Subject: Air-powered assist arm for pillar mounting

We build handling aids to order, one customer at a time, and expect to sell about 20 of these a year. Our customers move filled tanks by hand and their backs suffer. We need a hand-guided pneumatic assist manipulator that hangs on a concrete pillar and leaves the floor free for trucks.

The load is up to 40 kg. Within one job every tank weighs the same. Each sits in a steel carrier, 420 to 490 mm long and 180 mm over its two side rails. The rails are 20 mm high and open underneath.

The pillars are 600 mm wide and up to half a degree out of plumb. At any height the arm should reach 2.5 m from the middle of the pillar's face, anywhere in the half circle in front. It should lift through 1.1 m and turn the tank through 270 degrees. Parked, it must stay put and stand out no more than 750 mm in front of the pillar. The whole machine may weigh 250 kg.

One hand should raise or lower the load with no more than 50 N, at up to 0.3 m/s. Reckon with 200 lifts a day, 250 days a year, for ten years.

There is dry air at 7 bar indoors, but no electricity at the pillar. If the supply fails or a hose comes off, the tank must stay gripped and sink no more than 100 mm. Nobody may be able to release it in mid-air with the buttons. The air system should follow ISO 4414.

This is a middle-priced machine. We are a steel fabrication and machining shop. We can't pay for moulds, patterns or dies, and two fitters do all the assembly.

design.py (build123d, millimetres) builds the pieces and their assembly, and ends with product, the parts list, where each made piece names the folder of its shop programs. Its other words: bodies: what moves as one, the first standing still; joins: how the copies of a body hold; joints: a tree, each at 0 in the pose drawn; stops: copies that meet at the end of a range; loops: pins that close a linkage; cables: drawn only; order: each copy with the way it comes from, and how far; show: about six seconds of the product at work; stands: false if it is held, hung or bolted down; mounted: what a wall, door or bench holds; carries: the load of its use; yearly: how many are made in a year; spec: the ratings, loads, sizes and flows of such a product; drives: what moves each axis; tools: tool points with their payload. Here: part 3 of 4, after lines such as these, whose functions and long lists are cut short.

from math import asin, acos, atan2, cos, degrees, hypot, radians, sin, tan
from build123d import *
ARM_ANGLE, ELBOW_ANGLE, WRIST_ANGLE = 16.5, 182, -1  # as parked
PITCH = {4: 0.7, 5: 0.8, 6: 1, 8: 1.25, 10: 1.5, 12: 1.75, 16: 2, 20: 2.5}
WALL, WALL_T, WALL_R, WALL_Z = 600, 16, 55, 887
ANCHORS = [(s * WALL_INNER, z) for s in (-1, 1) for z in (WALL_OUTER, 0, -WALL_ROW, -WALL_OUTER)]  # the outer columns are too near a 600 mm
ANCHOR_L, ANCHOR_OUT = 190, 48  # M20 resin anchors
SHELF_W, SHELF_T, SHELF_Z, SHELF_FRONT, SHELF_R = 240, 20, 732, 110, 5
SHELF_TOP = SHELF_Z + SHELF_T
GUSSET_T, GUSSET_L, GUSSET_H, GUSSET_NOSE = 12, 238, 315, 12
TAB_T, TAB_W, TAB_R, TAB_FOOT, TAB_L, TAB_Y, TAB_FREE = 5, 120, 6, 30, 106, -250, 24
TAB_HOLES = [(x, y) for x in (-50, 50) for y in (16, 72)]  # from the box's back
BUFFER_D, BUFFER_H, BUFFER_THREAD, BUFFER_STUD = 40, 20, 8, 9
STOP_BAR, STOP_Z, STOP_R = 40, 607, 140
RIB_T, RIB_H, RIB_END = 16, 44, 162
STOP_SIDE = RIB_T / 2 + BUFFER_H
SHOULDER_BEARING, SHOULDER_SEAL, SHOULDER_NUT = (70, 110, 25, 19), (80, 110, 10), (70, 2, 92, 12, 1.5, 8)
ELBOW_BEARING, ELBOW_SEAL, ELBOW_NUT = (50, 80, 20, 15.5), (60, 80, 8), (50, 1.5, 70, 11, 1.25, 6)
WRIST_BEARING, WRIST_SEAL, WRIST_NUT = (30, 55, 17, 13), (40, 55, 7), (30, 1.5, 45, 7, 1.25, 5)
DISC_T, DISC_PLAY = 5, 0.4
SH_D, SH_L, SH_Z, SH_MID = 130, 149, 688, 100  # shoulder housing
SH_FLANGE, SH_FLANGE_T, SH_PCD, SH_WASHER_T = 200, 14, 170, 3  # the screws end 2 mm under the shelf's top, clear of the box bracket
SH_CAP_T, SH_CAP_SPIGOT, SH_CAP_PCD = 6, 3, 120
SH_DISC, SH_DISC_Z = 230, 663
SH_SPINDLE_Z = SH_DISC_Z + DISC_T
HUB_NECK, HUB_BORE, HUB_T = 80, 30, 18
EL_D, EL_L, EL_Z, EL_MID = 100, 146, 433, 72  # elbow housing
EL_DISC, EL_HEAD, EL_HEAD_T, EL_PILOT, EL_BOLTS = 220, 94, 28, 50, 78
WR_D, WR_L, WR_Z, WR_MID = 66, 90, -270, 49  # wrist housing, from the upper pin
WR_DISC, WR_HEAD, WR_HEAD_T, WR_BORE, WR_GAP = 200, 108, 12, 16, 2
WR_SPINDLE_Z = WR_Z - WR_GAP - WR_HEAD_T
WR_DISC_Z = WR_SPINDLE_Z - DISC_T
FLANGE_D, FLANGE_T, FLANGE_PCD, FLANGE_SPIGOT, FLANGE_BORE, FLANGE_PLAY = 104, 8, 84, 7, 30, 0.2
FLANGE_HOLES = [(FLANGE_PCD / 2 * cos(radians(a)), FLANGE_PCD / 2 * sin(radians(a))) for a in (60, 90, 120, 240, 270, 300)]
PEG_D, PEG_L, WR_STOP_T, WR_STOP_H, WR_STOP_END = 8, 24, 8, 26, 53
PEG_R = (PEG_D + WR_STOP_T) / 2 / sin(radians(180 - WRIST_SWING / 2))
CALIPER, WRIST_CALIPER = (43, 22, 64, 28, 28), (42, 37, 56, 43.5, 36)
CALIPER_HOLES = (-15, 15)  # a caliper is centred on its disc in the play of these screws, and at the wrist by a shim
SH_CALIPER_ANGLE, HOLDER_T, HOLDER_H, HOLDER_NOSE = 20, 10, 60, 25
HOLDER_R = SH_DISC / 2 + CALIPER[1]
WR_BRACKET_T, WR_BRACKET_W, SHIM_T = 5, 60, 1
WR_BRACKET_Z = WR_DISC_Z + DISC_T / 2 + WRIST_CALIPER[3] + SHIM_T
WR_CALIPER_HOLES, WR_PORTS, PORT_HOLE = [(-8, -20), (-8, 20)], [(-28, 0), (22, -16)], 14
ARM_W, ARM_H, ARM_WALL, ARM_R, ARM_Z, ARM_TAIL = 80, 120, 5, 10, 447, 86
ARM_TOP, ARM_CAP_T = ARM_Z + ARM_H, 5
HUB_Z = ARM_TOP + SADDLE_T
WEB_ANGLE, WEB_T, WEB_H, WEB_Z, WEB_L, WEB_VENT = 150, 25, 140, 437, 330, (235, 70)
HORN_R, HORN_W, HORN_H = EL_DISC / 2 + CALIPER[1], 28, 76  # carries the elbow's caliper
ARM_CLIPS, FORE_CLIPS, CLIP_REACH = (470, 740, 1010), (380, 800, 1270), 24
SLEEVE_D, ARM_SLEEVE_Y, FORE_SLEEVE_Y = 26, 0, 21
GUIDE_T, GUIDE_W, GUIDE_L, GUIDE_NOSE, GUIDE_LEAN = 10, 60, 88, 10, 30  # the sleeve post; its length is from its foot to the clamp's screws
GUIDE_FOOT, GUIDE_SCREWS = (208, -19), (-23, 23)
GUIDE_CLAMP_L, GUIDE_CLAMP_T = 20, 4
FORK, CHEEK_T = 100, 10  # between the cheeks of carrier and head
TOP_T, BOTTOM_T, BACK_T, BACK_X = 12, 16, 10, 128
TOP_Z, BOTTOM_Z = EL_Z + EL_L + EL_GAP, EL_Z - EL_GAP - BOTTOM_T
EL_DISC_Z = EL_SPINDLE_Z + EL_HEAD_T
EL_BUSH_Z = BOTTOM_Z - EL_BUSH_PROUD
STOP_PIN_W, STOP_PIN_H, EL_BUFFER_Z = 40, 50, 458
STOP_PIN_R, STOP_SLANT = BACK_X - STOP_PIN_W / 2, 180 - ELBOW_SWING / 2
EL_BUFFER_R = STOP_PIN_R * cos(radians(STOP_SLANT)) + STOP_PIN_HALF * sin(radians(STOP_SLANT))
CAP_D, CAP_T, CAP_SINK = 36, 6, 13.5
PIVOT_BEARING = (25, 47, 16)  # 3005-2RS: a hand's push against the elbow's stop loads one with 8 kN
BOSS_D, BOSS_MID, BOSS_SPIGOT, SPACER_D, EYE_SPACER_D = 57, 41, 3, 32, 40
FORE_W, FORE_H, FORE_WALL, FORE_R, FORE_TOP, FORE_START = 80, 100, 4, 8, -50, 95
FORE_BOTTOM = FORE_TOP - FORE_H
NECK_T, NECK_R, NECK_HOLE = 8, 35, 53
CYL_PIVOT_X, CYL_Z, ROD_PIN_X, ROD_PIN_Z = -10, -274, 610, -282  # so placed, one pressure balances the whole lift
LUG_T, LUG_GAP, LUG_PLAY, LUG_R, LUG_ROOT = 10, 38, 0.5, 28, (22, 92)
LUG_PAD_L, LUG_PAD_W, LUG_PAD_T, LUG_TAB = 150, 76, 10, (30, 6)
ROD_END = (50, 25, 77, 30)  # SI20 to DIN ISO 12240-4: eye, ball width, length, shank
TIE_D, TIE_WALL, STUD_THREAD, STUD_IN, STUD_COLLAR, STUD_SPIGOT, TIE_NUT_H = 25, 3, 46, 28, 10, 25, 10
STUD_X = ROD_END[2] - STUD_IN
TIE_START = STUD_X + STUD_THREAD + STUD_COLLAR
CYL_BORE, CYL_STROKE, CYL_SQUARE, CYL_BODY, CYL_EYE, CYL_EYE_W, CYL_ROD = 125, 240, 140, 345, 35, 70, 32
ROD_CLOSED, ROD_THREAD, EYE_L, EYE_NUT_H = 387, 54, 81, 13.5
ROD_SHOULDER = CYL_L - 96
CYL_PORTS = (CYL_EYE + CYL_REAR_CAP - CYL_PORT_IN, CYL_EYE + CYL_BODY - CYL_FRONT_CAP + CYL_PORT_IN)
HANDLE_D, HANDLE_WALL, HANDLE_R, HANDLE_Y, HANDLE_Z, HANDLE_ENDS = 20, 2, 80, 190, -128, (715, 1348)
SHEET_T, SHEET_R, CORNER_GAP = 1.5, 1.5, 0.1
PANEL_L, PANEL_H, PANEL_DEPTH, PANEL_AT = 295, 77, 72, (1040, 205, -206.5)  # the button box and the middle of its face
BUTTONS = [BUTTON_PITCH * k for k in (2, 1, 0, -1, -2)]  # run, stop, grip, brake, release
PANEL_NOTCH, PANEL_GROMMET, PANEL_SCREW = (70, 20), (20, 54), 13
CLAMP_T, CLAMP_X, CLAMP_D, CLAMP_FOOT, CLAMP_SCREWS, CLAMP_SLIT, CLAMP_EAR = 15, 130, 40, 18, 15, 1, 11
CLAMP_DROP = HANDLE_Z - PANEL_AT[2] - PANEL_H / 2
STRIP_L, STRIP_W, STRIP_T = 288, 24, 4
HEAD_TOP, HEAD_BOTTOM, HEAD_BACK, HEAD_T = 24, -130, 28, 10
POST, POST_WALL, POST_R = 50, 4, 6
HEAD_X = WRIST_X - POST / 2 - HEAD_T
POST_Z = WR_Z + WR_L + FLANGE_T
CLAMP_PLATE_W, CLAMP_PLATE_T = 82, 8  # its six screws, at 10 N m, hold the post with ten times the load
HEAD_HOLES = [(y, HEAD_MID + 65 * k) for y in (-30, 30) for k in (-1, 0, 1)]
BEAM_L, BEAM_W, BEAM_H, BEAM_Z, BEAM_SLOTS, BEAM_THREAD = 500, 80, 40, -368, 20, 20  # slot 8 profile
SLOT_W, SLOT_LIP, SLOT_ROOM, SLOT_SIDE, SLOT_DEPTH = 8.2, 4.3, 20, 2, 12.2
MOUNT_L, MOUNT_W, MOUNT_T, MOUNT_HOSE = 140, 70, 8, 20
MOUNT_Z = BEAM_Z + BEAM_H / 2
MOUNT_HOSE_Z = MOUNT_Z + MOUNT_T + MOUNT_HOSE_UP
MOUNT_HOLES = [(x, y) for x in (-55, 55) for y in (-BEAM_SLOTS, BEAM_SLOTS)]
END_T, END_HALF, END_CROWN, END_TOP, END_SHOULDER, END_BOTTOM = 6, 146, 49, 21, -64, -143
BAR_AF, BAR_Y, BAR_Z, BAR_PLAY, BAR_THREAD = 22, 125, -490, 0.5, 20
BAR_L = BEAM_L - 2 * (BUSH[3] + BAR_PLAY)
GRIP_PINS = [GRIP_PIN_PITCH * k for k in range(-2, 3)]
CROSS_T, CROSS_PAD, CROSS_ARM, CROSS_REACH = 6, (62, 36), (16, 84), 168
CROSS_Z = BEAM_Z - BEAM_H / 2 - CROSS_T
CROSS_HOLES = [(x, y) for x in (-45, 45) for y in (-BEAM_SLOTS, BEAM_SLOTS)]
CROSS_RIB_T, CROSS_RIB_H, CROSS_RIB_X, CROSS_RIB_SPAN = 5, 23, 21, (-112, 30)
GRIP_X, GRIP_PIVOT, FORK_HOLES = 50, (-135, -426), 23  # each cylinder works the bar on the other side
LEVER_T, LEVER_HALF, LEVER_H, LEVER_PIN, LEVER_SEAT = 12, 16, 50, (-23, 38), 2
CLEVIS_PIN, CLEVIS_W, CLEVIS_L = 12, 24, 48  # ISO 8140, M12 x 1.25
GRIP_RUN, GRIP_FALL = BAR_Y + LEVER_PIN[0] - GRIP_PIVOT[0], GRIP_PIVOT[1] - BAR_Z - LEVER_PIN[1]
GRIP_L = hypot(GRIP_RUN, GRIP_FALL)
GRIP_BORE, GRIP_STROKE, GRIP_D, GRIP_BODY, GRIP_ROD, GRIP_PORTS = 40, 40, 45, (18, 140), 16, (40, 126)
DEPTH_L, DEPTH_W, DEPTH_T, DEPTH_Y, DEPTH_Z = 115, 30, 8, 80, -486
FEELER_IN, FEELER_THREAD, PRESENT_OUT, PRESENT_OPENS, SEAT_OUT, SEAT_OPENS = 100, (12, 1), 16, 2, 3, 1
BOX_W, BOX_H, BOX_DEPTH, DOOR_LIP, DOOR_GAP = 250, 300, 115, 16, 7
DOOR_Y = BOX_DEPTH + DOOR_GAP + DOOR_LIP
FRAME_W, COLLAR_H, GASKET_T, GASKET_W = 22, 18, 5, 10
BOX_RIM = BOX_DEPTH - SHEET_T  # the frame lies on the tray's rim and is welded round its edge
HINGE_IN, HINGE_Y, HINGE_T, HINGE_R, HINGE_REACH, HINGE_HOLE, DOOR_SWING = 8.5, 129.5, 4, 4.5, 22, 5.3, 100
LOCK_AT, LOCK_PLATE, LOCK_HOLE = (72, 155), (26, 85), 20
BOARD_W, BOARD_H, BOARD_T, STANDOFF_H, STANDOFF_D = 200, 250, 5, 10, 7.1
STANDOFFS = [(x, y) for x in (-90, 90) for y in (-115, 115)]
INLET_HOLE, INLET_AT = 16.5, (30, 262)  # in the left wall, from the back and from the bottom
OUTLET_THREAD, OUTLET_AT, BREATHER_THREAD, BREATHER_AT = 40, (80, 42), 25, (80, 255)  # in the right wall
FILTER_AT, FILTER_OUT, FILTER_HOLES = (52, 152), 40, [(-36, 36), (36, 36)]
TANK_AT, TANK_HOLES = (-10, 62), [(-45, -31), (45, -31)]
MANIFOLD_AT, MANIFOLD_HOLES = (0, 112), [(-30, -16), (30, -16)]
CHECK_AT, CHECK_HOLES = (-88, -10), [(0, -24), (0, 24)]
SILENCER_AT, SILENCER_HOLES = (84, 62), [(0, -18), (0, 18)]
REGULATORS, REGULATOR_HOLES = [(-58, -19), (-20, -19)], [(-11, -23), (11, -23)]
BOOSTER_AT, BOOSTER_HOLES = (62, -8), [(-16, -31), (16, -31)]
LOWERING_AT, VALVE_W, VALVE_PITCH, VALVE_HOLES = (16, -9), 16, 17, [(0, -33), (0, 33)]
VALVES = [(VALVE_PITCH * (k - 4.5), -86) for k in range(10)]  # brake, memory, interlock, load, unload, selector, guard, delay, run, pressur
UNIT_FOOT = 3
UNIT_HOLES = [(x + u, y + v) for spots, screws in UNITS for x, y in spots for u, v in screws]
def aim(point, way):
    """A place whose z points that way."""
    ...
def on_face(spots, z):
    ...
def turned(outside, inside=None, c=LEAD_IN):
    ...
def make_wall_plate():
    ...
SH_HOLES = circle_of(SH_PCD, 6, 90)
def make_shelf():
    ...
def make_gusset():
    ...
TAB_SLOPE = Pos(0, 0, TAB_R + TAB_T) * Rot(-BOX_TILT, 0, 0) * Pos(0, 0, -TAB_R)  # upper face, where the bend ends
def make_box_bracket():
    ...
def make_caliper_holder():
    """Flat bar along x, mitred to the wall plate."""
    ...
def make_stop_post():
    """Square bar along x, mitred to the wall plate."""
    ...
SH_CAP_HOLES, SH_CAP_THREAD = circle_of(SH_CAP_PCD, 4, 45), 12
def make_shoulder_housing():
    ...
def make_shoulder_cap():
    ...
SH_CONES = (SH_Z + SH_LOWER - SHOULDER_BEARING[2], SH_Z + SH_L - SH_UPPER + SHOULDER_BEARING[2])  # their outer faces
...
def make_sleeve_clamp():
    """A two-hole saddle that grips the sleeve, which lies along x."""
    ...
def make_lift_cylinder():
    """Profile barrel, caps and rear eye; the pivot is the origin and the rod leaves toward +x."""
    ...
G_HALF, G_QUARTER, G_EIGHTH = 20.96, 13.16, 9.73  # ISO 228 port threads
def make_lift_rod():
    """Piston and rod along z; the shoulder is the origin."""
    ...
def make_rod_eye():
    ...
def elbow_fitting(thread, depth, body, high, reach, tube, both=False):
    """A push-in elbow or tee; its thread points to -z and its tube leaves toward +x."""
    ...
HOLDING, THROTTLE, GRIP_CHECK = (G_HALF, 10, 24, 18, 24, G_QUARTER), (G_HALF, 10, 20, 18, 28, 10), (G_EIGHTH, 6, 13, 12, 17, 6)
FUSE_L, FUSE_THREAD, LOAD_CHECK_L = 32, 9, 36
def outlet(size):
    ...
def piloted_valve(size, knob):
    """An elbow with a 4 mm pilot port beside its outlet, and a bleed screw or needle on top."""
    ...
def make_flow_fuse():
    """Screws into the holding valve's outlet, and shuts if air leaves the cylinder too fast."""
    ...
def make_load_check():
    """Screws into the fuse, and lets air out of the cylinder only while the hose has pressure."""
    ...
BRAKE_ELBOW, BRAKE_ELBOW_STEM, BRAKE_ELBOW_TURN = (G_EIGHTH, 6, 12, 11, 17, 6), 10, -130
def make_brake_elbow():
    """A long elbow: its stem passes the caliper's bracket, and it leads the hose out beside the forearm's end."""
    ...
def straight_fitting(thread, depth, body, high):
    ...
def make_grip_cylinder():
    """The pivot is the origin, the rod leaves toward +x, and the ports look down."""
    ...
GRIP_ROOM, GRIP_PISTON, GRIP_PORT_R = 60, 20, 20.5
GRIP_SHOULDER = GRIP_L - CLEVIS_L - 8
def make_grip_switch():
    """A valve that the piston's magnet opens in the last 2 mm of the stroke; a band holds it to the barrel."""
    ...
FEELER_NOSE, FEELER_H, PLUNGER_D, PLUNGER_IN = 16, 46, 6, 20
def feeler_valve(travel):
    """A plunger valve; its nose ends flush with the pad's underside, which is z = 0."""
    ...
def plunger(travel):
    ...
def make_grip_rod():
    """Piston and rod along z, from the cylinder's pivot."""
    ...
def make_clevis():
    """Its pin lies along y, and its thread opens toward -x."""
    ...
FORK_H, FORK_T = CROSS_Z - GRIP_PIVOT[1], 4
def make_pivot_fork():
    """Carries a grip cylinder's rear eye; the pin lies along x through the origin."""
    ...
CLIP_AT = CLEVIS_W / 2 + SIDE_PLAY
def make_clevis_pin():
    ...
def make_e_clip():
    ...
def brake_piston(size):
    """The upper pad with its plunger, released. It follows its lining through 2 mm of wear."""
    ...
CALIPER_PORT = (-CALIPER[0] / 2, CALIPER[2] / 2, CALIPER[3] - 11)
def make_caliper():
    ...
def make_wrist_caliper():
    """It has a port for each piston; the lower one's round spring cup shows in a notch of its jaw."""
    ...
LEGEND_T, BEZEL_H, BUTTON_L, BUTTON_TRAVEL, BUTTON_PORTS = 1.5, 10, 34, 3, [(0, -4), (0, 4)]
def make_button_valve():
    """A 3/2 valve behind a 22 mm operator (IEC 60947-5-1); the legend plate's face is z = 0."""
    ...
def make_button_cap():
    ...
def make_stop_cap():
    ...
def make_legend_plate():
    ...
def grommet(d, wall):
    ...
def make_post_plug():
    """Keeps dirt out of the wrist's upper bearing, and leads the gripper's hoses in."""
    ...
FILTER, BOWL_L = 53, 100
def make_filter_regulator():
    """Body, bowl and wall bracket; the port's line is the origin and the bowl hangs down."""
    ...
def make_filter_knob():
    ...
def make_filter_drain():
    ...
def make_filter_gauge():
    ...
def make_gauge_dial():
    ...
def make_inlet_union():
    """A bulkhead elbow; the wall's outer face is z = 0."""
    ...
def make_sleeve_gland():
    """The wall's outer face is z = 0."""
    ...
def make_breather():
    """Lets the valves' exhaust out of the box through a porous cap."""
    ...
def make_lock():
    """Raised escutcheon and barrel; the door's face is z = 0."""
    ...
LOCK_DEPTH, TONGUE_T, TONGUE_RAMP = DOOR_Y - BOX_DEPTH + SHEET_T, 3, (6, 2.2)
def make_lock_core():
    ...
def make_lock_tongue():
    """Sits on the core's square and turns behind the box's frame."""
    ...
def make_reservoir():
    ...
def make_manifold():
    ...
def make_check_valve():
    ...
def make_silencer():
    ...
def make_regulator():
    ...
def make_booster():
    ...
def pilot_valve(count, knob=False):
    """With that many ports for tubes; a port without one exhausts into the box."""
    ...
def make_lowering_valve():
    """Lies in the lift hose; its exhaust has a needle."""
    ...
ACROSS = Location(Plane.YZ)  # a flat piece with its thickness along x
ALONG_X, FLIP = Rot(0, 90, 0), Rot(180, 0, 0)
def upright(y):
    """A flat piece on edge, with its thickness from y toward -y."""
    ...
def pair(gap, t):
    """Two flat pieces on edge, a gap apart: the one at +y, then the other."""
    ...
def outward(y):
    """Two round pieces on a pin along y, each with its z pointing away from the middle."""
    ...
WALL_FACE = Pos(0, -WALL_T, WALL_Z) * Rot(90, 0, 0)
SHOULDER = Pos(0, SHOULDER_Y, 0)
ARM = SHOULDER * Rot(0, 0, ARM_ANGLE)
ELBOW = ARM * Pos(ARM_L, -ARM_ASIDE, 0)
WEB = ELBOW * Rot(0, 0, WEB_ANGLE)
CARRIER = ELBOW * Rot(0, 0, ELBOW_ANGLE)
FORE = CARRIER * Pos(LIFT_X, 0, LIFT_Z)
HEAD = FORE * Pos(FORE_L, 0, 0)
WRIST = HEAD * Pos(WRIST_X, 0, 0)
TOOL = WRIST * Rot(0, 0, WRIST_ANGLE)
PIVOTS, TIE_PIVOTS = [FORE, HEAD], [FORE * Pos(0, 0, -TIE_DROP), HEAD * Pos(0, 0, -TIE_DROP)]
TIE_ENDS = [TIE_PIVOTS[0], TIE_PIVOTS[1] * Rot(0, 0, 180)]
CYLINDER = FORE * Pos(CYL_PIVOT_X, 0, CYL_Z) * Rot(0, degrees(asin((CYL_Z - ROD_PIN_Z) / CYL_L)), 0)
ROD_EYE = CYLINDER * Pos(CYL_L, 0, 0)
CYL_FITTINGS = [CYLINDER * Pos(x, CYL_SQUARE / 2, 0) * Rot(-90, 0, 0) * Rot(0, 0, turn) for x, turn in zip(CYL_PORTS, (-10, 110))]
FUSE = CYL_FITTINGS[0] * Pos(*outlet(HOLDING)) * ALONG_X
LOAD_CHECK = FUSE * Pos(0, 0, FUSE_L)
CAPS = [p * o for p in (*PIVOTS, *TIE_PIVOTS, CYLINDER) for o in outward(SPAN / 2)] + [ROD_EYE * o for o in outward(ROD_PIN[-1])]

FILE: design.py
STOPS = [SHOULDER * Rot(0, 0, a) * Pos(STOP_R, s * STOP_SIDE, STOP_Z) * Rot(0, 0, s * 90) * Rot(90 - s * 90, 0, 0) for s, a in ((1, ARM_ANGLE), (-1, 180 - ARM_ANGLE))]
SH_BRAKE = SHOULDER * Rot(0, 0, SH_CALIPER_ANGLE) * Pos(SH_DISC / 2, 0, SH_DISC_Z + DISC_T / 2) * FLIP
EL_BRAKE = WEB * Pos(EL_DISC / 2, 0, EL_CALIPER_Z)
WR_BRAKE = WRIST * Rot(0, 0, 180) * Pos(WR_DISC / 2, 0, WR_DISC_Z + DISC_T / 2)
WR_ELBOW = WR_BRAKE * Pos(*WR_PORTS[1], WRIST_CALIPER[3]) * Rot(0, 0, BRAKE_ELBOW_TURN)
PADS = [brake * turn for brake in (SH_BRAKE, EL_BRAKE, WR_BRAKE) for turn in (Location(), FLIP)]
HOLDER = SHOULDER * Rot(0, 0, SH_CALIPER_ANGLE) * Pos(HOLDER_R + HOLDER_T / 2, 0, SH_DISC_Z + DISC_T / 2) * Rot(0, 0, 90)
SH_BEARINGS = [SHOULDER * Pos(0, 0, SH_CONES[0]), SHOULDER * Pos(0, 0, SH_CONES[1]) * FLIP]
EL_BEARINGS = [ELBOW * Pos(0, 0, EL_CONES[0]), ELBOW * Pos(0, 0, EL_CONES[1]) * FLIP]
WR_BEARINGS = [WRIST * Pos(0, 0, WR_CONES[0]), WRIST * Pos(0, 0, WR_CONES[1]) * FLIP]
CLIPS = [ARM * Pos(x, ARM_SLEEVE_Y + CLIP_REACH, ARM_TOP) for x in ARM_CLIPS] + [FORE * Pos(x, FORE_SLEEVE_Y - CLIP_REACH, FORE_TOP) * Rot(0, 0, 180) for x in FORE_CLIPS]
GUIDE = ARM * Pos(*GUIDE_FOOT, ARM_TOP) * Rot(-GUIDE_LEAN, 0, 0) * Pos(0, 0, GUIDE_L) * Location(Plane((0, 0, 0), x_dir=(0, 0, -1), z_dir=(-1, 0, 0)))
GUIDE_CLAMP = GUIDE * Pos(0, GUIDE_T / 2, 0) * Rot(-90, 0, 0)
PANEL = FORE * Pos(*PANEL_AT) * Rot(90, 0, 0)
PANEL_BUTTONS = [PANEL * Pos(x, 0, -LEGEND_T) * FLIP for x in BUTTONS]
CLAMPS = [FORE * Pos(PANEL_AT[0] + x, HANDLE_Y, HANDLE_Z) for x in (-CLAMP_X, CLAMP_X)]
SIDES = [TOOL, TOOL * Rot(0, 0, 180)]
BARS = [side * Pos(0, BAR_Y, BAR_Z) for side in SIDES]
FORKS = [side * Pos(GRIP_X, *GRIP_PIVOT) for side in SIDES]
GRIPS = [fork * Rot(0, 0, 90) * Rot(0, degrees(atan2(GRIP_FALL, GRIP_RUN)), 0) for fork in FORKS]
CLEVISES = [grip * Pos(GRIP_L, 0, 0) for grip in GRIPS]
CLEVIS_PINS = [p * Rot(0, -90, 0) for p in FORKS] + [p * Rot(-90, 0, 0) for p in CLEVISES]
GRIP_FITTINGS = [[grip * Pos(x, 0, -GRIP_PORT_R) * FLIP * Rot(0, 0, turn) for x in GRIP_PORTS] for grip, turn in zip(GRIPS, (90, -90))]
DEPTH_PADS = [side * Pos(BEAM_L / 2, y, DEPTH_Z) for side in SIDES for y in (-DEPTH_Y, DEPTH_Y)]
FEELERS = [DEPTH_PADS[k] * Pos(-FEELER_IN, 0, 0) * Rot(0, 0, turn) for k, turn in ((1, 90), (0, -90), (2, -90))]  # their ports look toward the beam
PRESENT, *SEATS = FEELERS
TAB = Pos(0, TAB_Y, SHELF_TOP)
BOX = TAB * TAB_SLOPE * Pos(0, -TAB_FREE, BOX_H / 2) * Rot(90, 0, 0)  # x to the right, y up the box, z toward the door
BOARD = BOX * Pos(0, 0, STANDOFF_H + BOARD_T)
DOOR = BOX * Pos(0, 0, DOOR_Y)
HINGE = BOX * Pos(HINGE_IN - BOX_W / 2, 0, HINGE_Y)
LOCK = DOOR * Pos(LOCK_AT[0], LOCK_AT[1] - BOX_H / 2, 0)
FILTER_PLACE = BOX * Pos(-BOX_W / 2 - FILTER_OUT, FILTER_AT[1] - BOX_H / 2, FILTER_AT[0]) * Rot(-90, 0, 0)
FILTER_FITTINGS = [FILTER_PLACE * Pos(0, s * FILTER / 2, 0) * Rot(-90 * s, 0, 0) * Rot(0, 0, turn) for s, turn in ((-1, 130), (1, 90))]
INLET = BOX * Pos(-BOX_W / 2, INLET_AT[1] - BOX_H / 2, INLET_AT[0]) * Rot(0, -90, 0) * Rot(0, 0, 40)
OUTLET, BREATHER = [BOX * Pos(BOX_W / 2, y - BOX_H / 2, z) * ALONG_X for z, y, _ in BOX_RIGHT_HOLES]
BOX_NUTS = [BOX * aim((x, SHEET_T - BOX_H / 2, y), (0, 1, 0)) for x, y in TAB_HOLES]
BOX_NUTS += [BOX * aim((SHEET_T - BOX_W / 2, y - BOX_H / 2, z), (1, 0, 0)) for z, y, _ in BOX_LEFT_HOLES[:2]]
COVER_NUTS = [PANEL * aim((s * (COVER_L / 2 - SHEET_T), 0, PANEL_DEPTH - PANEL_SCREW), (-s, 0, 0)) for s in (-1, 1)]
T_NUTS = [TOOL * Pos(x, y, MOUNT_Z) for x, y in MOUNT_HOLES] + [TOOL * Pos(x, y, CROSS_Z + CROSS_T) * FLIP for x, y in CROSS_HOLES]


def each(piece, places):
    return [place * piece for place in places]


def on(frame, spots, z, turn=Location()):
    return [frame * Pos(x, y, z) * turn for x, y in spots]


if __name__ == "__main__":
    assembly = Compound(children=[
        # wall bracket
        Pos(0, 0, WALL_Z) * upright(0) * make_wall_plate(),  # Wall plate-1
        SHOULDER * Pos(0, 0, SHELF_Z) * make_shelf(),  # Shelf-1
        *each(make_gusset(), [Pos(x, -WALL_T, SHELF_TOP) * Rot(0, 0, 180) * ACROSS for x in (GUSSET_T - SHELF_W / 2, SHELF_W / 2)]),  # Gusset
        TAB * make_box_bracket(),  # Box bracket-1
        HOLDER * make_caliper_holder(),  # Caliper holder-1
        *each(make_stop_post(), STOPS),  # Stop post
        *each(turned([(20, -ANCHOR_L), 0]), on(WALL_FACE, ANCHORS, ANCHOR_OUT - WALL_T)),  # Anchor
        *each(ring(21, 37, 3), on(WALL_FACE, ANCHORS, 0)),  # Anchor washer
        *each(nut(20, 30, 18), on(WALL_FACE, ANCHORS, 3)),  # Anchor nut
        # shoulder
        SHOULDER * Pos(0, 0, SH_Z) * make_shoulder_housing(),  # Shoulder housing-1
        *each(ring(17, 30, SH_WASHER_T), on(SHOULDER, SH_HOLES, SHELF_Z - SH_FLANGE_T, FLIP)),  # Housing washer
        *each(socket_screw(16, 35), on(SHOULDER, SH_HOLES, SHELF_Z - SH_FLANGE_T - SH_WASHER_T, FLIP)),  # Housing screw
        *each(bearing_cup(SHOULDER_BEARING), SH_BEARINGS),  # Shoulder cup
        *each(bearing_cone(SHOULDER_BEARING), SH_BEARINGS),  # Shoulder cone
        SHOULDER * Pos(0, 0, SH_Z) * lip_seal(SHOULDER_SEAL),  # Shoulder seal-1
        ARM * Pos(0, 0, SH_SPINDLE_Z) * make_shoulder_spindle(),  # Shoulder spindle-1
        ARM * Pos(0, 0, SH_CONES[1]) * tab_washer(SHOULDER_NUT),  # Shoulder washer-1

        ARM * Pos(0, 0, SH_CONES[1] + SHOULDER_NUT[4]) * locknut(SHOULDER_NUT),  # Shoulder nut-1
        SHOULDER * Pos(0, 0, SH_Z + SH_L) * make_shoulder_cap(),  # Shoulder cap-1
        *each(socket_screw(5, 16), on(SHOULDER, SH_CAP_HOLES, SH_Z + SH_L + SH_CAP_T)),  # Cover screw
        ARM * Pos(0, 0, SH_DISC_Z) * make_shoulder_disc(),  # Shoulder disc-1
        *each(hexagon_screw(10, 40, 16, 6.4), on(ARM, SH_BOLT_HOLES, SH_DISC_Z - HUB_T, FLIP)),  # Hub screw
        *each(make_buffer(), [p * Rot(0, -90, 0) for p in STOPS] + [WEB * Pos(EL_BUFFER_R, 0, EL_BUFFER_Z) * o for o in outward(WEB_T / 2)]),  # Buffer
        # brakes
        *each(make_caliper(), [SH_BRAKE, EL_BRAKE]),  # Caliper
        *each(brake_piston(CALIPER), PADS[:4]),  # Brake piston
        *each(socket_screw(8, 20), [SH_BRAKE * Pos(CALIPER[1] + HOLDER_T, 0, z) * ALONG_X for z in CALIPER_HOLES]),  # Holder screw
        *each(socket_screw(8, 40), [EL_BRAKE * Pos(CALIPER[1] + HORN_W, 0, z) * ALONG_X for z in CALIPER_HOLES]),  # Horn screw
        WR_BRAKE * make_wrist_caliper(),  # Wrist caliper-1
        *each(brake_piston(WRIST_CALIPER), PADS[4:]),  # Wrist piston
        WR_BRAKE * Pos(0, 0, WRIST_CALIPER[3]) * make_caliper_shim(),  # Caliper shim-1
        *each(socket_screw(6, 16), on(WR_BRAKE, WR_CALIPER_HOLES, WRIST_CALIPER[3] + SHIM_T + WR_BRACKET_T)),  # Wrist caliper screw
        *each(straight_fitting(G_EIGHTH, 6, 12, 14), [p * aim(CALIPER_PORT, (0, 1, 0)) for p in (SH_BRAKE, EL_BRAKE)] + on(WR_BRAKE, WR_PORTS[:1], WRIST_CALIPER[3])),  # Brake fitting
        WR_ELBOW * make_brake_elbow(),  # Brake elbow-1
        # first arm
        ARM * Pos(0, 0, ARM_Z + ARM_H / 2) * make_arm_tube(),  # Arm tube-1
        ARM * Pos(-ARM_TAIL - ARM_CAP_T, 0, ARM_Z + ARM_H / 2) * ACROSS * make_arm_cap(),  # Arm cap-1
        ARM * Pos(0, 0, ARM_TOP) * make_saddle(),  # Saddle-1
        ARM * Pos(0, 0, HUB_Z) * make_hub(),  # Hub-1
        ARM * Pos(0, 0, HUB_Z) * upright(RIB_T / 2) * make_stop_rib(),  # Stop rib-1
        GUIDE * make_sleeve_post(),  # Sleeve post-1
        GUIDE_CLAMP * make_sleeve_clamp(),  # Sleeve clamp-1
        *each(button_screw(4, 10), [GUIDE_CLAMP * Pos(0, y, GUIDE_CLAMP_T) for y in GUIDE_SCREWS]),  # Sleeve screw
        WEB * Pos(0, 0, WEB_Z) * upright(WEB_T / 2) * make_web(),  # Web-1
        ELBOW * Pos(0, 0, EL_Z) * make_elbow_housing(),  # Elbow housing-1
        *each(make_hose_clip(), CLIPS),  # Hose clip
        *each(button_screw(4, 6), [p * Pos(0, 0, CLIP_T) for p in CLIPS]),  # Clip screw
        # elbow
        *each(bearing_cup(ELBOW_BEARING), EL_BEARINGS),  # Elbow cup
        *each(bearing_cone(ELBOW_BEARING), EL_BEARINGS),  # Elbow cone
        *each(lip_seal(ELBOW_SEAL), [ELBOW * Pos(0, 0, EL_Z), ELBOW * Pos(0, 0, EL_Z + EL_L) * FLIP]),  # Elbow seal
        CARRIER * Pos(0, 0, EL_DISC_Z) * FLIP * make_elbow_spindle(),  # Elbow spindle-1
        CARRIER * Pos(0, 0, EL_BUSH_Z) * make_elbow_bush(),  # Elbow bush-1
        CARRIER * Pos(0, 0, EL_BUSH_Z) * FLIP * tab_washer(ELBOW_NUT),  # Elbow washer-1
        CARRIER * Pos(0, 0, EL_BUSH_Z - ELBOW_NUT[4]) * FLIP * locknut(ELBOW_NUT),  # Elbow nut-1
        CARRIER * Pos(0, 0, EL_DISC_Z) * make_elbow_disc(),  # Elbow disc-1
        *each(socket_screw(8, 45), on(CARRIER, EL_BOLT_HOLES, EL_DISC_Z + DISC_T)),  # Elbow screw
        CARRIER * Pos(0, 0, TOP_Z) * make_carrier_top(),  # Carrier top-1
        CARRIER * Pos(0, 0, BOTTOM_Z) * make_carrier_bottom(),  # Carrier bottom-1
        CARRIER * Pos(BACK_X, 0, BOTTOM_Z) * ACROSS * make_carrier_back(),  # Carrier back-1
        *each(make_elbow_cheek(), [FORE * p for p in pair(FORK, CHEEK_T)]),  # Elbow cheek
        CARRIER * Pos(STOP_PIN_R, 0, BOTTOM_Z + BOTTOM_T + STOP_PIN_H / 2) * Rot(0, 0, -90) * make_stop_pin(),  # Stop pin-1
        # pins
        *each(make_pivot_pin(), [p * upright(0) for p in (*PIVOTS, CYLINDER)]),  # Pivot pin
        *each(make_tie_pin(), [p * upright(0) for p in TIE_PIVOTS]),  # Tie pin
        ROD_EYE * upright(0) * make_rod_pin(),  # Rod pin-1
        *each(make_pin_cap(), CAPS),  # Pin cap
        *each(countersunk_screw(16), [p * Pos(0, 0, CAP_T) for p in CAPS]),  # Cap screw
        *each(make_outer_ring(), [p * o for p in PIVOTS for o in outward(FORE_W / 2 - PIVOT_BEARING[2])]),  # Pivot outer ring
        *each(ring(PIVOT_BEARING[0], SPACER_D, PIVOT_BEARING[2]), [p * o for p in PIVOTS for o in outward(FORE_W / 2 - PIVOT_BEARING[2])]),  # Pivot inner ring
        *each(make_inner_spacer(), [p * upright(INNER_SPACER_L / 2) for p in PIVOTS]),  # Inner spacer
        *each(make_pivot_spacer(), [p * o * FLIP for p in PIVOTS for o in outward(FORE_W / 2 + PIVOT_SPACER_L)]),  # Pivot spacer
        *each(make_tie_spacer(), [p * o for p in TIE_PIVOTS for o in outward(ROD_END[1] / 2)]),  # Tie spacer
        *each(make_eye_spacer(), [CYLINDER * o for o in outward(CYL_EYE_W / 2 + LUG_PLAY)]),  # Eye spacer
        # forearm and tie rod
        FORE * Pos(0, 0, FORE_TOP - FORE_H / 2) * make_forearm_tube(),  # Forearm tube-1
        *each(make_elbow_gooseneck(), [FORE * p for p in pair(FORE_W, NECK_T)]),  # Elbow gooseneck
        *each(make_wrist_gooseneck(), [HEAD * p for p in pair(FORE_W, NECK_T)]),  # Wrist gooseneck
        *each(make_pivot_boss(), [p * upright(0) for p in PIVOTS]),  # Pivot boss
        FORE * Pos(ROD_PIN_X + sum(LUG_ROOT) / 2, 0, FORE_BOTTOM - LUG_PAD_T) * make_lug_pad(),  # Lug pad-1
        *each(make_lug(), [FORE * Pos(ROD_PIN_X, 0, ROD_PIN_Z) * p for p in pair(LUG_GAP, LUG_T)]),  # Lug
        TIE_ENDS[0] * Pos(TIE_START, 0, 0) * ALONG_X * make_tie_tube(),  # Tie tube-1
        *each(make_tie_stud(), [p * Pos(STUD_X, 0, 0) * ALONG_X for p in TIE_ENDS]),  # Tie stud
        *each(nut(20, 30, TIE_NUT_H), [p * Pos(ROD_END[2], 0, 0) * ALONG_X for p in TIE_ENDS]),  # Tie nut
        *each(make_rod_end(), [p * upright(0) for p in TIE_ENDS]),  # Rod end
        *each(make_rod_end_ball(), [p * upright(0) for p in TIE_ENDS]),  # Rod end ball
        # lift cylinder
        CYLINDER * make_lift_cylinder(),  # Lift cylinder-1
        CYLINDER * Pos(ROD_SHOULDER, 0, 0) * ALONG_X * make_lift_rod(),  # Lift rod-1
        ROD_EYE * Pos(-EYE_L - EYE_NUT_H, 0, 0) * ALONG_X * nut(27, 41, EYE_NUT_H),  # Rod nut-1
        ROD_EYE * make_rod_eye(),  # Rod eye-1
        CYL_FITTINGS[0] * piloted_valve(HOLDING, 8),  # Holding valve-1
        FUSE * make_flow_fuse(),  # Flow fuse-1
        LOAD_CHECK * make_load_check(),  # Load check-1
        CYL_FITTINGS[1] * piloted_valve(THROTTLE, 14),  # Throttle-1
        # handle and buttons
        FORE * Pos(0, 0, HANDLE_Z) * make_handle(),  # Handle-1
        *each(make_clamp_block(), [p * Pos(-CLAMP_T / 2, 0, 0) * ACROSS for p in CLAMPS]),  # Clamp block
        *each(make_clamp_cap(), [p * Pos(-CLAMP_T / 2, 0, 0) * ACROSS for p in CLAMPS]),  # Clamp cap
        *each(socket_screw(4, 20), [p * Pos(0, y, CLAMP_EAR) for p in CLAMPS for y in (-CLAMP_SCREWS, CLAMP_SCREWS)]),  # Clamp screw
        *each(socket_screw(6, 25), [p * Pos(0, 0, CLAMP_SINK - CLAMP_DROP) for p in CLAMPS]),  # Block screw
        *each(nut(6, 10, 5.2), [p * Pos(0, 0, -CLAMP_DROP - SHEET_T - STRIP_T) * FLIP for p in CLAMPS]),  # Block nut
        FORE * Pos(PANEL_AT[0], HANDLE_Y, HANDLE_Z - CLAMP_DROP - SHEET_T - STRIP_T) * make_button_strip(),  # Button strip-1
        PANEL * make_button_box(),  # Button box-1
        PANEL * Pos(0, 0, PANEL_DEPTH) * FLIP * make_button_cover(),  # Button cover-1
        *each(clinch_nut(4), COVER_NUTS),  # Cover nut
        *each(button_screw(4, 6), [p * Pos(0, 0, -2 * SHEET_T) * FLIP for p in COVER_NUTS]),  # Side screw
        PANEL * aim((0, PANEL_H / 2, PANEL_GROMMET[1]), (0, 1, 0)) * grommet(PANEL_GROMMET[0], SHEET_T),  # Grommet-1
        *each(make_legend_plate(), PANEL_BUTTONS),  # Legend plate
        *each(make_button_valve(), PANEL_BUTTONS[::2]),  # Button valve
        PANEL_BUTTONS[1] * make_button_valve(),  # Stop valve-1
        PANEL_BUTTONS[3] * make_button_valve(),  # Parking valve-1
        *each(nut(22, 27, 5), [p * Pos(0, 0, -LEGEND_T - SHEET_T) * FLIP for p in PANEL_BUTTONS]),  # Button nut
        *each(make_button_cap(), PANEL_BUTTONS[0:3:2]),  # Green button
        PANEL_BUTTONS[1] * make_stop_cap(),  # Stop button-1
        PANEL_BUTTONS[3] * make_button_cap(),  # Parking button-1
        PANEL_BUTTONS[4] * make_button_cap(),  # Red button-1
        # head and wrist
        *each(make_wrist_cheek(), [HEAD * p for p in pair(FORK, CHEEK_T)]),  # Wrist cheek
        HEAD * Pos(HEAD_X, 0, 0) * ACROSS * make_head_plate(),  # Head plate-1
        WRIST * Pos(POST / 2, 0, 0) * ACROSS * make_clamp_plate(),  # Clamp plate-1
        *each(socket_screw(8, 70), on(WRIST * ACROSS, HEAD_HOLES, POST / 2 + CLAMP_PLATE_T)),  # Post screw
        WRIST * Pos(0, 0, POST_Z) * make_wrist_post(),  # Wrist post-1
        WRIST * Pos(0, 0, HEAD_TOP) * make_post_plug(),  # Post plug-1
        *each(make_post_flange(), [WRIST * Pos(0, 0, WR_Z + WR_L), TOOL * Pos(0, 0, WR_DISC_Z) * FLIP]),  # Post flange
        *each(socket_screw(8, 20), on(WRIST, FLANGE_HOLES, POST_Z)),  # Flange screw
        WRIST * Pos(0, 0, WR_Z) * make_wrist_housing(),  # Wrist housing-1
        WRIST * Rot(0, 0, 180) * Pos(0, 0, WR_BRACKET_Z) * make_wrist_bracket(),  # Wrist bracket-1
        WRIST * Rot(0, 0, 180) * Pos(0, 0, WR_BRACKET_Z) * upright(WR_STOP_T / 2) * make_wrist_stop(),  # Wrist stop-1
        *each(bearing_cup(WRIST_BEARING), WR_BEARINGS),  # Wrist cup
        *each(bearing_cone(WRIST_BEARING), WR_BEARINGS),  # Wrist cone
        WRIST * Pos(0, 0, WR_Z) * lip_seal(WRIST_SEAL),  # Wrist seal-1
        TOOL * Pos(0, 0, WR_SPINDLE_Z) * make_wrist_spindle(),  # Wrist spindle-1
        TOOL * Pos(PEG_R, 0, WR_SPINDLE_Z) * dowel(PEG_D, PEG_L),  # Stop peg-1
        TOOL * Pos(0, 0, WR_CONES[1]) * tab_washer(WRIST_NUT),  # Wrist washer-1
        TOOL * Pos(0, 0, WR_CONES[1] + WRIST_NUT[4]) * locknut(WRIST_NUT),  # Wrist nut-1
        TOOL * Pos(0, 0, WR_DISC_Z) * make_wrist_disc(),  # Wrist disc-1
        *each(socket_screw(8, 25), on(TOOL, FLANGE_HOLES, WR_DISC_Z - FLANGE_T, FLIP)),  # Tool screw
        # gripper
        TOOL * Pos(0, 0, MOUNT_Z + MOUNT_T) * make_mount_post(),  # Mount post-1
        TOOL * aim((0, -POST / 2, MOUNT_HOSE_Z), (0, -1, 0)) * grommet(MOUNT_HOSE, POST_WALL),  # Post grommet-1
        TOOL * Pos(0, 0, MOUNT_Z) * make_mount_plate(),  # Mount plate-1
        TOOL * Pos(0, 0, BEAM_Z) * make_beam(),  # Beam-1
        *each(make_t_nut(), T_NUTS),  # T-nut
        *each(socket_screw(8, 18), [p * Pos(0, 0, MOUNT_T) for p in T_NUTS[:4]]),  # Mount screw
        *each(socket_screw(8, 16), [p * Pos(0, 0, CROSS_T) for p in T_NUTS[4:]]),  # Cross screw
        *each(make_end_plate(), [side * Pos(BEAM_L / 2, 0, BEAM_Z) * ACROSS for side in SIDES]),  # End plate
        *each(make_depth_pad(), DEPTH_PADS),  # Depth pad
        PRESENT * feeler_valve(PRESENT_OUT),  # Present valve-1
        PRESENT * plunger(PRESENT_OUT),  # Present plunger-1
        *each(feeler_valve(SEAT_OUT), SEATS),  # Seat valve
        *each(plunger(SEAT_OUT), SEATS),  # Seat plunger
        *each(nut(FEELER_THREAD[0], 17, 4), [p * Pos(0, 0, DEPTH_T) for p in FEELERS]),  # Feeler nut
        *each(socket_screw(8, 20), [side * Pos(BEAM_L / 2 + END_T, y, BEAM_Z) * ALONG_X for side in SIDES for y in (-BEAM_SLOTS, BEAM_SLOTS)]),  # Beam screw
        *each(make_flanged_bush(), [side * Pos(BEAM_L / 2, y, BAR_Z) * ALONG_X for side in SIDES for y in (BAR_Y, -BAR_Y)]),  # Bar bush
        *each(make_pin_bar(), BARS),  # Pin bar
        *each(shoulder_screw(11.95, 8, 10, 16, 18, 9, 6), [p * aim((s * (BAR_L / 2 + 8), 0, 0), (s, 0, 0)) for p in BARS for s in (1, -1)]),  # Bar screw
        *each(make_grip_pin(), [p * Pos(x, 0, -BAR_AF / 2) for p in BARS for x in GRIP_PINS]),  # Grip pin
        *each(make_lever(), [p * Pos(GRIP_X - LEVER_T / 2, 0, 0) * ACROSS for p in BARS]),  # Lever
        *each(socket_screw(6, 50), [p * Pos(GRIP_X, 0, LEVER_H) for p in BARS]),  # Lever screw
        TOOL * Pos(0, 0, CROSS_Z) * make_cross_plate(),  # Cross plate-1
        *each(make_cross_rib(), [side * Pos(CROSS_RIB_X - CROSS_RIB_T / 2, 0, CROSS_Z) * ACROSS for side in SIDES]),  # Cross rib
        *each(make_pivot_fork(), FORKS),  # Pivot fork
        *each(socket_screw(6, 10), on(TOOL, FORK_SPOTS, CROSS_Z - FORK_T, FLIP)),  # Fork screw
        *each(make_grip_cylinder(), GRIPS),  # Grip cylinder
        *each(make_grip_switch(), GRIPS),  # Grip switch
        *each(make_grip_rod(), [p * ALONG_X for p in GRIPS]),  # Grip rod
        *each(nut(12, 18, 6), [p * Pos(-CLEVIS_L - 6, 0, 0) * ALONG_X for p in CLEVISES]),  # Grip nut
        *each(make_clevis(), CLEVISES),  # Clevis
        *each(make_clevis_pin(), CLEVIS_PINS),  # Clevis pin
        *each(make_e_clip(), [p * Pos(0, 0, CLIP_AT) for p in CLEVIS_PINS]),  # Pin clip
        *each(piloted_valve(GRIP_CHECK, 4), [rear for rear, _ in GRIP_FITTINGS]),  # Grip check
        GRIP_FITTINGS[0][1] * elbow_fitting(*GRIP_CHECK, both=True),  # Grip tee-1
        GRIP_FITTINGS[1][1] * elbow_fitting(*GRIP_CHECK),  # Grip elbow-1
        # control box
        BOX * make_box_body(),  # Box body-1
        BOX * Pos(0, 0, BOX_RIM) * make_box_frame(),  # Box frame-1
        *each(make_box_collar(), [BOX * Rot(0, 0, a) * Pos(-MOUTH_W / 2 - SHEET_T, -MOUTH_H / 2 - SHEET_T, BOX_DEPTH) for a in (0, 180)]),  # Box collar
        *each(make_hinge_lug(), [HINGE * upright(y) for y in (HINGE_T + 2 - BOX_H / 2, BOX_H / 2 - 2)]),  # Hinge lug
        *each(clinch_nut(5), BOX_NUTS),  # Box nut
        *each(button_screw(5, 10), [p * Pos(0, 0, -SHEET_T - t) * FLIP for p, t in zip(BOX_NUTS, (TAB_T,) * 4 + (2.5,) * 2)]),  # Box screw
        DOOR * Rot(0, 180, 0) * make_door(),  # Door-1
        DOOR * Pos(0, 0, -SHEET_T - GASKET_T) * make_door_gasket(),  # Door gasket-1
        *each(shoulder_screw(5, 2.5, 4, 4, 9, 2.5, 2.5), [HINGE * o for o in outward(BOX_H / 2 + 0.5)]),  # Hinge screw
        LOCK * make_lock(),  # Lock-1
        LOCK * make_lock_core(),  # Lock core-1
        LOCK * Pos(0, 0, -LOCK_DEPTH) * make_lock_tongue(),  # Lock tongue-1
        LOCK * Pos(0, 0, -LOCK_DEPTH - TONGUE_T) * FLIP * button_screw(5, 8),  # Tongue screw-1
        LOCK * Pos(0, 0, -SHEET_T) * FLIP * nut(LOCK_HOLE, 25, 4),  # Lock nut-1
        *each(ring(5, STANDOFF_D, STANDOFF_H), on(BOX, STANDOFFS, 0)),  # Standoff
        BOX * Pos(0, 0, STANDOFF_H) * make_valve_panel(),  # Valve panel-1
        *each(button_screw(5, 12), on(BOARD, STANDOFFS, 0)),  # Panel screw
        BOARD * Pos(*TANK_AT) * make_reservoir(),  # Reservoir-1
        BOARD * Pos(*CHECK_AT) * make_check_valve(),  # Check valve-1
        BOARD * Pos(*MANIFOLD_AT) * make_manifold(),  # Manifold-1
        *each(make_regulator(), on(BOARD, REGULATORS, 0)),  # Balance regulator
        BOARD * Pos(*BOOSTER_AT) * make_booster(),  # Booster-1
        BOARD * Pos(*SILENCER_AT) * make_silencer(),  # Silencer-1
        BOARD * Pos(*LOWERING_AT) * make_lowering_valve(),  # Lowering valve-1
        BOARD * Pos(*VALVES[0]) * pilot_valve(3),  # Brake valve-1
        BOARD * Pos(*VALVES[1]) * pilot_valve(5),  # Memory valve-1
        BOARD * Pos(*VALVES[2]) * pilot_valve(4),  # Interlock valve-1
        BOARD * Pos(*VALVES[3]) * pilot_valve(5),  # Load valve-1
        BOARD * Pos(*VALVES[4]) * pilot_valve(3, knob=True),  # Unload valve-1
        BOARD * Pos(*VALVES[5]) * pilot_valve(5),  # Selector valve-1
        BOARD * Pos(*VALVES[6]) * pilot_valve(4),  # Guard valve-1
        BOARD * Pos(*VALVES[7]) * pilot_valve(2, knob=True),  # Delay valve-1
        BOARD * Pos(*VALVES[8]) * pilot_valve(3),  # Run valve-1
        BOARD * Pos(*VALVES[9]) * pilot_valve(2, knob=True),  # Pressure valve-1
        *each(socket_screw(4, 8), on(BOARD, UNIT_HOLES, UNIT_FOOT)),  # Unit screw
        FILTER_PLACE * make_filter_regulator(),  # Filter regulator-1
        FILTER_PLACE * make_filter_knob(),  # Filter knob-1
        FILTER_PLACE * make_filter_drain(),  # Filter drain-1

        FILTER_PLACE * make_filter_gauge(),  # Filter gauge-1
        FILTER_PLACE * make_gauge_dial(),  # Gauge dial-1
        FILTER_FITTINGS[0] * elbow_fitting(G_HALF, 10, 20, 16, 26, 8),  # Filter elbow-1
        FILTER_FITTINGS[1] * elbow_fitting(G_HALF, 10, 24, 18, 26, 6),  # Shut-off valve-1
        INLET * make_inlet_union(),  # Inlet union-1
        INLET * Pos(0, 0, -SHEET_T) * FLIP * nut(16, 19, 5),  # Inlet nut-1
        OUTLET * make_sleeve_gland(),  # Sleeve gland-1
        OUTLET * Pos(0, 0, -SHEET_T) * FLIP * nut(OUTLET_THREAD, 50, 7),  # Gland nut-1
        BREATHER * make_breather(),  # Breather-1
        BREATHER * Pos(0, 0, -SHEET_T) * FLIP * nut(BREATHER_THREAD, 32, 6),  # Breather nut-1
    ])


# ================================================================ product
def at(frame, x=0, y=0, z=0):
    return [round(v, 3) for v in (frame * Pos(x, y, z)).position]


def way(frame, x=0, y=0, z=0):
    return [round(v, 6) for v in (frame * Pos(x, y, z)).position - frame.position]


def copies(name, *numbers):
    """Copies by their numbers; one number alone counts them from 1."""
    return [f"{name}-{k}" for k in (range(1, numbers[0] + 1) if len(numbers) == 1 else numbers)]


def ones(*names):
    return [f"{name}-1" for name in names]


def thread(d, start, end, male=False, pitch=None):
    return {"male": male, "d": d, "pitch": pitch or PITCH[d], "from": list(start), "to": list(end)}


def port(place, d, depth):
    return thread(d, at(place), at(place, z=-depth), pitch=G_PITCH[d])


def stub(d, depth, pitch=None):
    return [thread(d, (0, 0, 0), (0, 0, -depth), True, pitch or G_PITCH[d])]


def nut_thread(d, pitch, high):
    return [thread(d, (0, 0, 0), (0, 0, high), pitch=pitch)]


def unit(name, material, finish, grams, threads=None):
    return {"bought": name, "material": material, "finish": finish, "grams": grams, **({"threads": threads} if threads else {})}


G_PITCH = {G_HALF: 1.814, G_QUARTER: 1.337, G_EIGHTH: 0.907}
S235, S355, C45, CRMO, INOX = "mild steel S235", "structural steel S355", "steel C45", "alloy steel 42CrMo4", "stainless steel 304"
DC01, ALU, RACE, BRASS = "steel DC01", "aluminium 6061-T6", "bearing steel 100Cr6", "brass C360"
YELLOW, GREY, BLACK, ZINC, DARK = "#d9ad1c paint", "#8f9699 paint", "black plastic", "zinc steel", "blackened steel"

MADE = {
    (S235, YELLOW): ["Wall plate", "Shelf", "Gusset", "Box bracket", "Caliper holder", "Stop post", "Shoulder cap", "Saddle", "Stop rib", "Arm cap", "Lug pad", "Handle",
                     "Button strip", "Clamp plate", "Post flange", "Wrist bracket", "Wrist stop", "Mount plate", "Cross plate", "Cross rib", "Sleeve post"],
    (S355, YELLOW): ["Shoulder housing", "Hub", "Arm tube", "Web", "Elbow housing", "Carrier top", "Carrier bottom", "Carrier back", "Elbow cheek", "Forearm tube",
                     "Elbow gooseneck", "Wrist gooseneck", "Pivot boss", "Lug", "Wrist cheek", "Head plate", "Wrist post", "Wrist housing", "Mount post",
                     "Stop pin", "Eye spacer", "Clamp block", "Clamp cap"],
    (CRMO, DARK): ["Shoulder spindle", "Elbow spindle", "Wrist spindle"],
    (CRMO, "steel"): ["Pivot pin", "Tie pin", "Rod pin"],
    (C45, DARK): ["Shoulder disc", "Elbow disc", "Wrist disc", "Elbow bush"],
    (S235, DARK): ["Tie spacer"],
    (S235, ZINC): ["Pin cap", "Pivot spacer", "Inner spacer", "Tie tube", "Tie stud"],
    (DC01, YELLOW): ["Button box", "Button cover"],
    (DC01, GREY): ["Box body", "Box frame", "Box collar", "Door"],
    (S235, GREY): ["Hinge lug"],
    ("foam", "black rubber"): ["Door gasket"],
    ("aluminium 6063-T6", "aluminium"): ["Beam"],
    (ALU, "aluminium"): ["Lever", "Valve panel"],
    (INOX, "stainless steel"): ["End plate", "Depth pad", "Pin bar", "Caliper shim"],
    ("stainless steel 420", "stainless steel"): ["Grip pin"],
}
STANDARD = {
    "ROD M20x190": ["Anchor"], "ISO7089 M20": ["Anchor washer"], "ISO7089 M16": ["Housing washer"], "ISO4032 M20": ["Anchor nut"], "ISO4032 M6": ["Block nut"],
    "ISO4035 M20x1.5": ["Tie nut"], "ISO4035 M12x1.25": ["Grip nut"], "ISO4762 M16x35": ["Housing screw"], "ISO4017 M10x40": ["Hub screw"],
    "ISO4762 M8x16": ["Cross screw"], "ISO4762 M8x18": ["Mount screw"], "ISO4762 M8x20": ["Holder screw", "Flange screw", "Beam screw"], "ISO4762 M8x25": ["Tool screw"],
    "ISO4762 M8x45": ["Elbow screw"], "ISO4762 M8x40": ["Horn screw"], "ISO4762 M8x70": ["Post screw"], "ISO4762 M6x10": ["Fork screw"],
    "ISO4762 M6x16": ["Wrist caliper screw"], "ISO4762 M6x25": ["Block screw"], "ISO4762 M6x50": ["Lever screw"], "ISO4762 M5x16": ["Cover screw"],
    "ISO4762 M4x8": ["Unit screw"], "ISO4762 M4x20": ["Clamp screw"], "ISO7380 M5x8": ["Tongue screw"], "ISO7380 M5x12": ["Panel screw"], "ISO7380 M5x10": ["Box screw"],
    "ISO7380 M4x6": ["Side screw", "Clip screw"], "ISO7380 M4x10": ["Sleeve screw"], "ISO10642 M6x16": ["Cap screw"], "CLINCH M4": ["Cover nut"], "CLINCH M5": ["Box nut"],
    "STANDOFF M5x10": ["Standoff"], "DIN6799 9": ["Pin clip"],
}
PIECES = {name: {"folder": name.lower().replace(" ", "_"), "material": material, "finish": finish} for (material, finish), names in MADE.items() for name in names}
PIECES |= {name: {"bought": size, **({"finish": ZINC} if "screw" in name else {})} for size, names in STANDARD.items() for name in names}
for name in ("Cross screw", "Fork screw", "Box screw"):
    PIECES[name]["finish"] = DARK
for joint, number, seal, lock, cup, cone, nut_grams in (("Shoulder", 32014, SHOULDER_SEAL, SHOULDER_NUT, 290, 550, 240), ("Elbow", 32010, ELBOW_SEAL, ELBOW_NUT, 130, 240, 140),
                                                        ("Wrist", 32006, WRIST_SEAL, WRIST_NUT, 60, 110, 43)):
    PIECES |= {
        f"{joint} cup": unit(f"tapered roller bearing {number}", RACE, "steel", cup),
        f"{joint} cone": unit(f"tapered roller bearing {number}", RACE, "steel", cone),
        f"{joint} seal": unit("shaft seal DIN 3760 {} x {} x {}".format(*seal), "rubber NBR", "black rubber", seal[0] // 2),
        f"{joint} nut": unit(f"locknut KM{lock[0] // 5}", C45, "steel", nut_grams, nut_thread(lock[0], lock[1], lock[3])),
        f"{joint} washer": unit(f"tab washer MB{lock[0] // 5}", DC01, "steel", lock[0] // 3),
    }
LIFT_CYLINDER = f"short-series balancer air cylinder, {CYL_BORE} bore x {CYL_STROKE} stroke, low friction, cushioned, with its eye on the rear cap"
GRIP_CYLINDER = "round air cylinder, 40 bore x 40 stroke, with rear eye, magnet and pneumatic end-of-stroke switch"
BRAKE, WRIST_BRAKE = [f"disc brake caliper with two opposed pistons, spring-applied, {force} kN, released by 4.2 bar" for force in (1, 0.65)]
BUTTON, STOP_BUTTON = "22 mm push-button air valve 3/2, normally shut", "22 mm latching mushroom air valve 3/2, normally open"
PARKING_BUTTON, LOCK_NAME = "22 mm push-on push-off air valve 3/2, normally open", "quarter-turn cabinet lock"
PRESENT_NAME, SEAT_NAME = [f"plunger air valve 3/2, normally shut, opens after {opens} of {travel} mm, M12 x 1 nose"
                           for opens, travel in ((PRESENT_OPENS, PRESENT_OUT), (SEAT_OPENS, SEAT_OUT))]
FEELER_STUB = [thread(FEELER_THREAD[0], (0, 0, 0), (0, 0, FEELER_NOSE), True, FEELER_THREAD[1])]
EITHER_PILOT = "air-piloted valve 3/2, normally shut, spring return, with a shuttle valve on its pilot"
FILTER_NAME, ROD_END_NAME, PIVOT_NAME = "filter-regulator G1/2 with gauge and bracket", "rod end SI20", "double-row ball bearing 3005-2RS"
PIECES |= {
    "Buffer": unit("polyurethane buffer 40 x 20, 90 Shore A, with M8 stud", "polyurethane rubber", "black rubber", 50, stub(BUFFER_THREAD, BUFFER_STUD, PITCH[BUFFER_THREAD])),
    "Stop peg": unit("hardened dowel pin ISO 8734, 8 x 24", RACE, "steel", 9),
    "Pivot outer ring": unit(PIVOT_NAME, RACE, "steel", 75),
    "Pivot inner ring": unit(PIVOT_NAME, RACE, "steel", 38),
    "Caliper": unit(BRAKE, ALU, "aluminium", 620,
                    [thread(8, (CALIPER[1], 0, z), (CALIPER[1] - 15, 0, z)) for z in CALIPER_HOLES] + [port(aim(CALIPER_PORT, (0, 1, 0)), G_EIGHTH, 7)]),
    "Brake piston": unit(BRAKE, ALU, "dark grey plastic", 60),
    "Wrist caliper": unit(WRIST_BRAKE, ALU, "aluminium", 760, [thread(6, (x, y, WRIST_CALIPER[3]), (x, y, WRIST_CALIPER[3] - 12)) for x, y in WR_CALIPER_HOLES]
                          + [port(p, G_EIGHTH, 7) for p in on_face(WR_PORTS, WRIST_CALIPER[3])]),
    "Wrist piston": unit(WRIST_BRAKE, ALU, "dark grey plastic", 45),
    "Brake fitting": unit("push-in fitting G1/8 for 6 mm tube", BRASS, "nickel", 10, stub(G_EIGHTH, 6)),
    "Brake elbow": unit("long push-in elbow G1/8 for 6 mm tube", BRASS, BLACK, 18, stub(G_EIGHTH, 6)),
    "Hose clip": unit("one-hole saddle clip 26 mm", DC01, ZINC, 12),
    "Sleeve clamp": unit("two-hole saddle clamp for 26 mm conduit", "PA6", BLACK, 14),
    "Rod end": unit(ROD_END_NAME, C45, ZINC, 290, [thread(TIE_THREAD[0], (ROD_END[2], 0, 0), (STUD_X - 6, 0, 0), pitch=TIE_THREAD[1])]),
    "Rod end ball": unit(ROD_END_NAME, RACE, "steel", 90),
    "Lift cylinder": unit(LIFT_CYLINDER, ALU, "aluminium", 8200, [port(aim((x, CYL_SQUARE / 2, 0), (0, 1, 0)), G_HALF, 12) for x in CYL_PORTS]),
    "Lift rod": unit(LIFT_CYLINDER, C45, "chrome", 3400, [thread(27, (0, 0, 0), (0, 0, ROD_THREAD), True, 2)]),
    "Rod nut": unit("piston rod nut M27 x 2", S235, ZINC, 90, nut_thread(27, 2, EYE_NUT_H)),
    "Rod eye": unit("piston rod eye M27 x 2 with bronze bush 25", C45, ZINC, 880, [thread(27, (-EYE_L, 0, 0), (46 - EYE_L, 0, 0), pitch=2)]),
    "Holding valve": unit("air-piloted blocking valve 2/2, G1/2 to G1/4, shut both ways without its pilot, with bleed screw", BRASS, BLACK, 130,
                          stub(G_HALF, 10) + [port(aim(outlet(HOLDING), (1, 0, 0)), G_QUARTER, FUSE_THREAD + 2)]),
    "Flow fuse": unit("air fuse G1/4, male to female, shuts above 300 l/min, resets itself", ALU, BLACK, 35,
                      stub(G_QUARTER, FUSE_THREAD) + [port(Pos(0, 0, FUSE_L), G_QUARTER, FUSE_THREAD + 2)]),
    "Load check": unit("load-holding check valve G1/4 for 10 mm tube, piloted by its own inlet, shuts below 1.5 bar", BRASS, BLACK, 60, stub(G_QUARTER, FUSE_THREAD)),
    "Throttle": unit("air-piloted blocking valve 2/2 with one-way throttle, G1/2 for 10 mm tube, shut both ways without its pilot", BRASS, BLACK, 120, stub(G_HALF, 10)),
    "Grommet": unit("grommet for a 20 mm hole", "rubber EPDM", "black rubber", 3),
    "Post grommet": unit("grommet for a 20 mm hole in a 4 mm wall", "rubber EPDM", "black rubber", 4),
    "Post plug": unit("ribbed plug for 50 x 50 x 4 tube, with a 14 mm hole", "HDPE", BLACK, 12),
    "Legend plate": unit("legend plate for a 22 mm button", "ABS", BLACK, 3),
    "Button valve": unit(BUTTON, "zinc", "chrome", 55, [thread(22, (0, 0, 0), (0, 0, -14), True, 1)]),
    "Stop valve": unit(STOP_BUTTON, "zinc", "chrome", 55, [thread(22, (0, 0, 0), (0, 0, -14), True, 1)]),
    "Parking valve": unit(PARKING_BUTTON, "zinc", "chrome", 55, [thread(22, (0, 0, 0), (0, 0, -14), True, 1)]),
    "Button nut": unit("panel nut M22 x 1", "zinc", ZINC, 7, nut_thread(22, 1, 5)),
    "Green button": unit(BUTTON, "PC", "#1e8a5a plastic", 3),
    "Red button": unit(BUTTON, "PC", "#c0282e plastic", 3),
    "Parking button": unit(PARKING_BUTTON, "PC", "#c0282e plastic", 3),
    "Stop button": unit(STOP_BUTTON, "PC", "#c0282e plastic", 14),
    "T-nut": unit("T-slot nut M8 for slot 8", C45, ZINC, 11, [thread(8, (0, 0, -SLOT_LIP), (0, 0, -10.8))]),
    "Bar bush": unit("flanged bronze bush 12 x 14 x 7", "phosphor bronze", "brass", 4),
    "Bar screw": unit("shoulder screw 12 x 8, M10, with locking patch", INOX, "stainless steel", 30, [thread(10, (0, 0, -8), (0, 0, -24), True)]),
    "Pivot fork": unit("cylinder pivot bracket for a 12 mm pin", "cast steel", ZINC, 130),
    "Grip cylinder": unit(GRIP_CYLINDER, INOX, "stainless steel", 520, [port(aim((x, 0, -GRIP_PORT_R), (0, 0, -1)), G_EIGHTH, 7) for x in GRIP_PORTS]),
    "Grip rod": unit(GRIP_CYLINDER, C45, "chrome", 210, [thread(12, (0, 0, GRIP_SHOULDER), (0, 0, GRIP_SHOULDER + 24), True, 1.25)]),
    "Grip switch": unit(GRIP_CYLINDER, "PBT-GF30", "light grey plastic", 20),
    "Grip check": unit("pilot-operated check valve G1/8 for 6 mm tube, 4 mm pilot, with manual release", BRASS, "nickel", 35, stub(G_EIGHTH, 6)),
    "Present valve": unit(PRESENT_NAME, ALU, "aluminium", 40, FEELER_STUB),
    "Present plunger": unit(PRESENT_NAME, INOX, "stainless steel", 6),
    "Seat valve": unit(SEAT_NAME, ALU, "aluminium", 40, FEELER_STUB),
    "Seat plunger": unit(SEAT_NAME, INOX, "stainless steel", 4),
    "Feeler nut": unit("panel nut M12 x 1", BRASS, "nickel", 4, nut_thread(*FEELER_THREAD, 4)),
    "Clevis": unit("rod clevis ISO 8140, M12 x 1.25", S235, ZINC, 115, [thread(12, (-CLEVIS_L, 0, 0), (-CLEVIS_W, 0, 0), pitch=1.25)]),
    "Clevis pin": unit("clevis pin 12 with groove", C45, ZINC, 30),
    "Grip tee": unit("push-in tee G1/8 for 6 mm tube", "PBT-GF30", BLACK, 14, stub(G_EIGHTH, 6)),
    "Grip elbow": unit("push-in elbow G1/8 for 6 mm tube", "PBT-GF30", BLACK, 11, stub(G_EIGHTH, 6)),
    "Hinge screw": unit("shoulder screw 5 x 2.5, M4, with locking patch", INOX, "stainless steel", 2, [thread(4, (0, 0, -2.5), (0, 0, -6.5), True)]),
    "Lock": unit(LOCK_NAME, "zinc", "chrome", 70, [thread(LOCK_HOLE, (0, 0, 0), (0, 0, 1 - LOCK_DEPTH), True, 1)]),
    "Lock core": unit(LOCK_NAME, "zinc", "chrome", 30, [thread(5, (0, 0, 0.2 - LOCK_DEPTH - TONGUE_T), (0, 0, 8 - LOCK_DEPTH))]),
    "Lock tongue": unit("cabinet lock tongue 40 mm", DC01, ZINC, 15),
    "Lock nut": unit("panel nut M20 x 1", "zinc", ZINC, 6, nut_thread(LOCK_HOLE, 1, 4)),
    "Reservoir": unit("air reservoir 0.25 l, 16 bar, with gauge and dump cock", INOX, "stainless steel", 400),
    "Check valve": unit("check valve for 6 mm tube, 10 bar", ALU, "aluminium", 70),
    "Manifold": unit("air manifold, 8 push-in ports", ALU, "aluminium", 135),
    "Balance regulator": unit("precision air regulator, 0.05 to 7 bar", ALU, "light grey paint", 140),
    "Booster": unit("relieving air volume booster 1:1, 1500 l/min, with one-way pilot throttle", ALU, "light grey paint", 300),
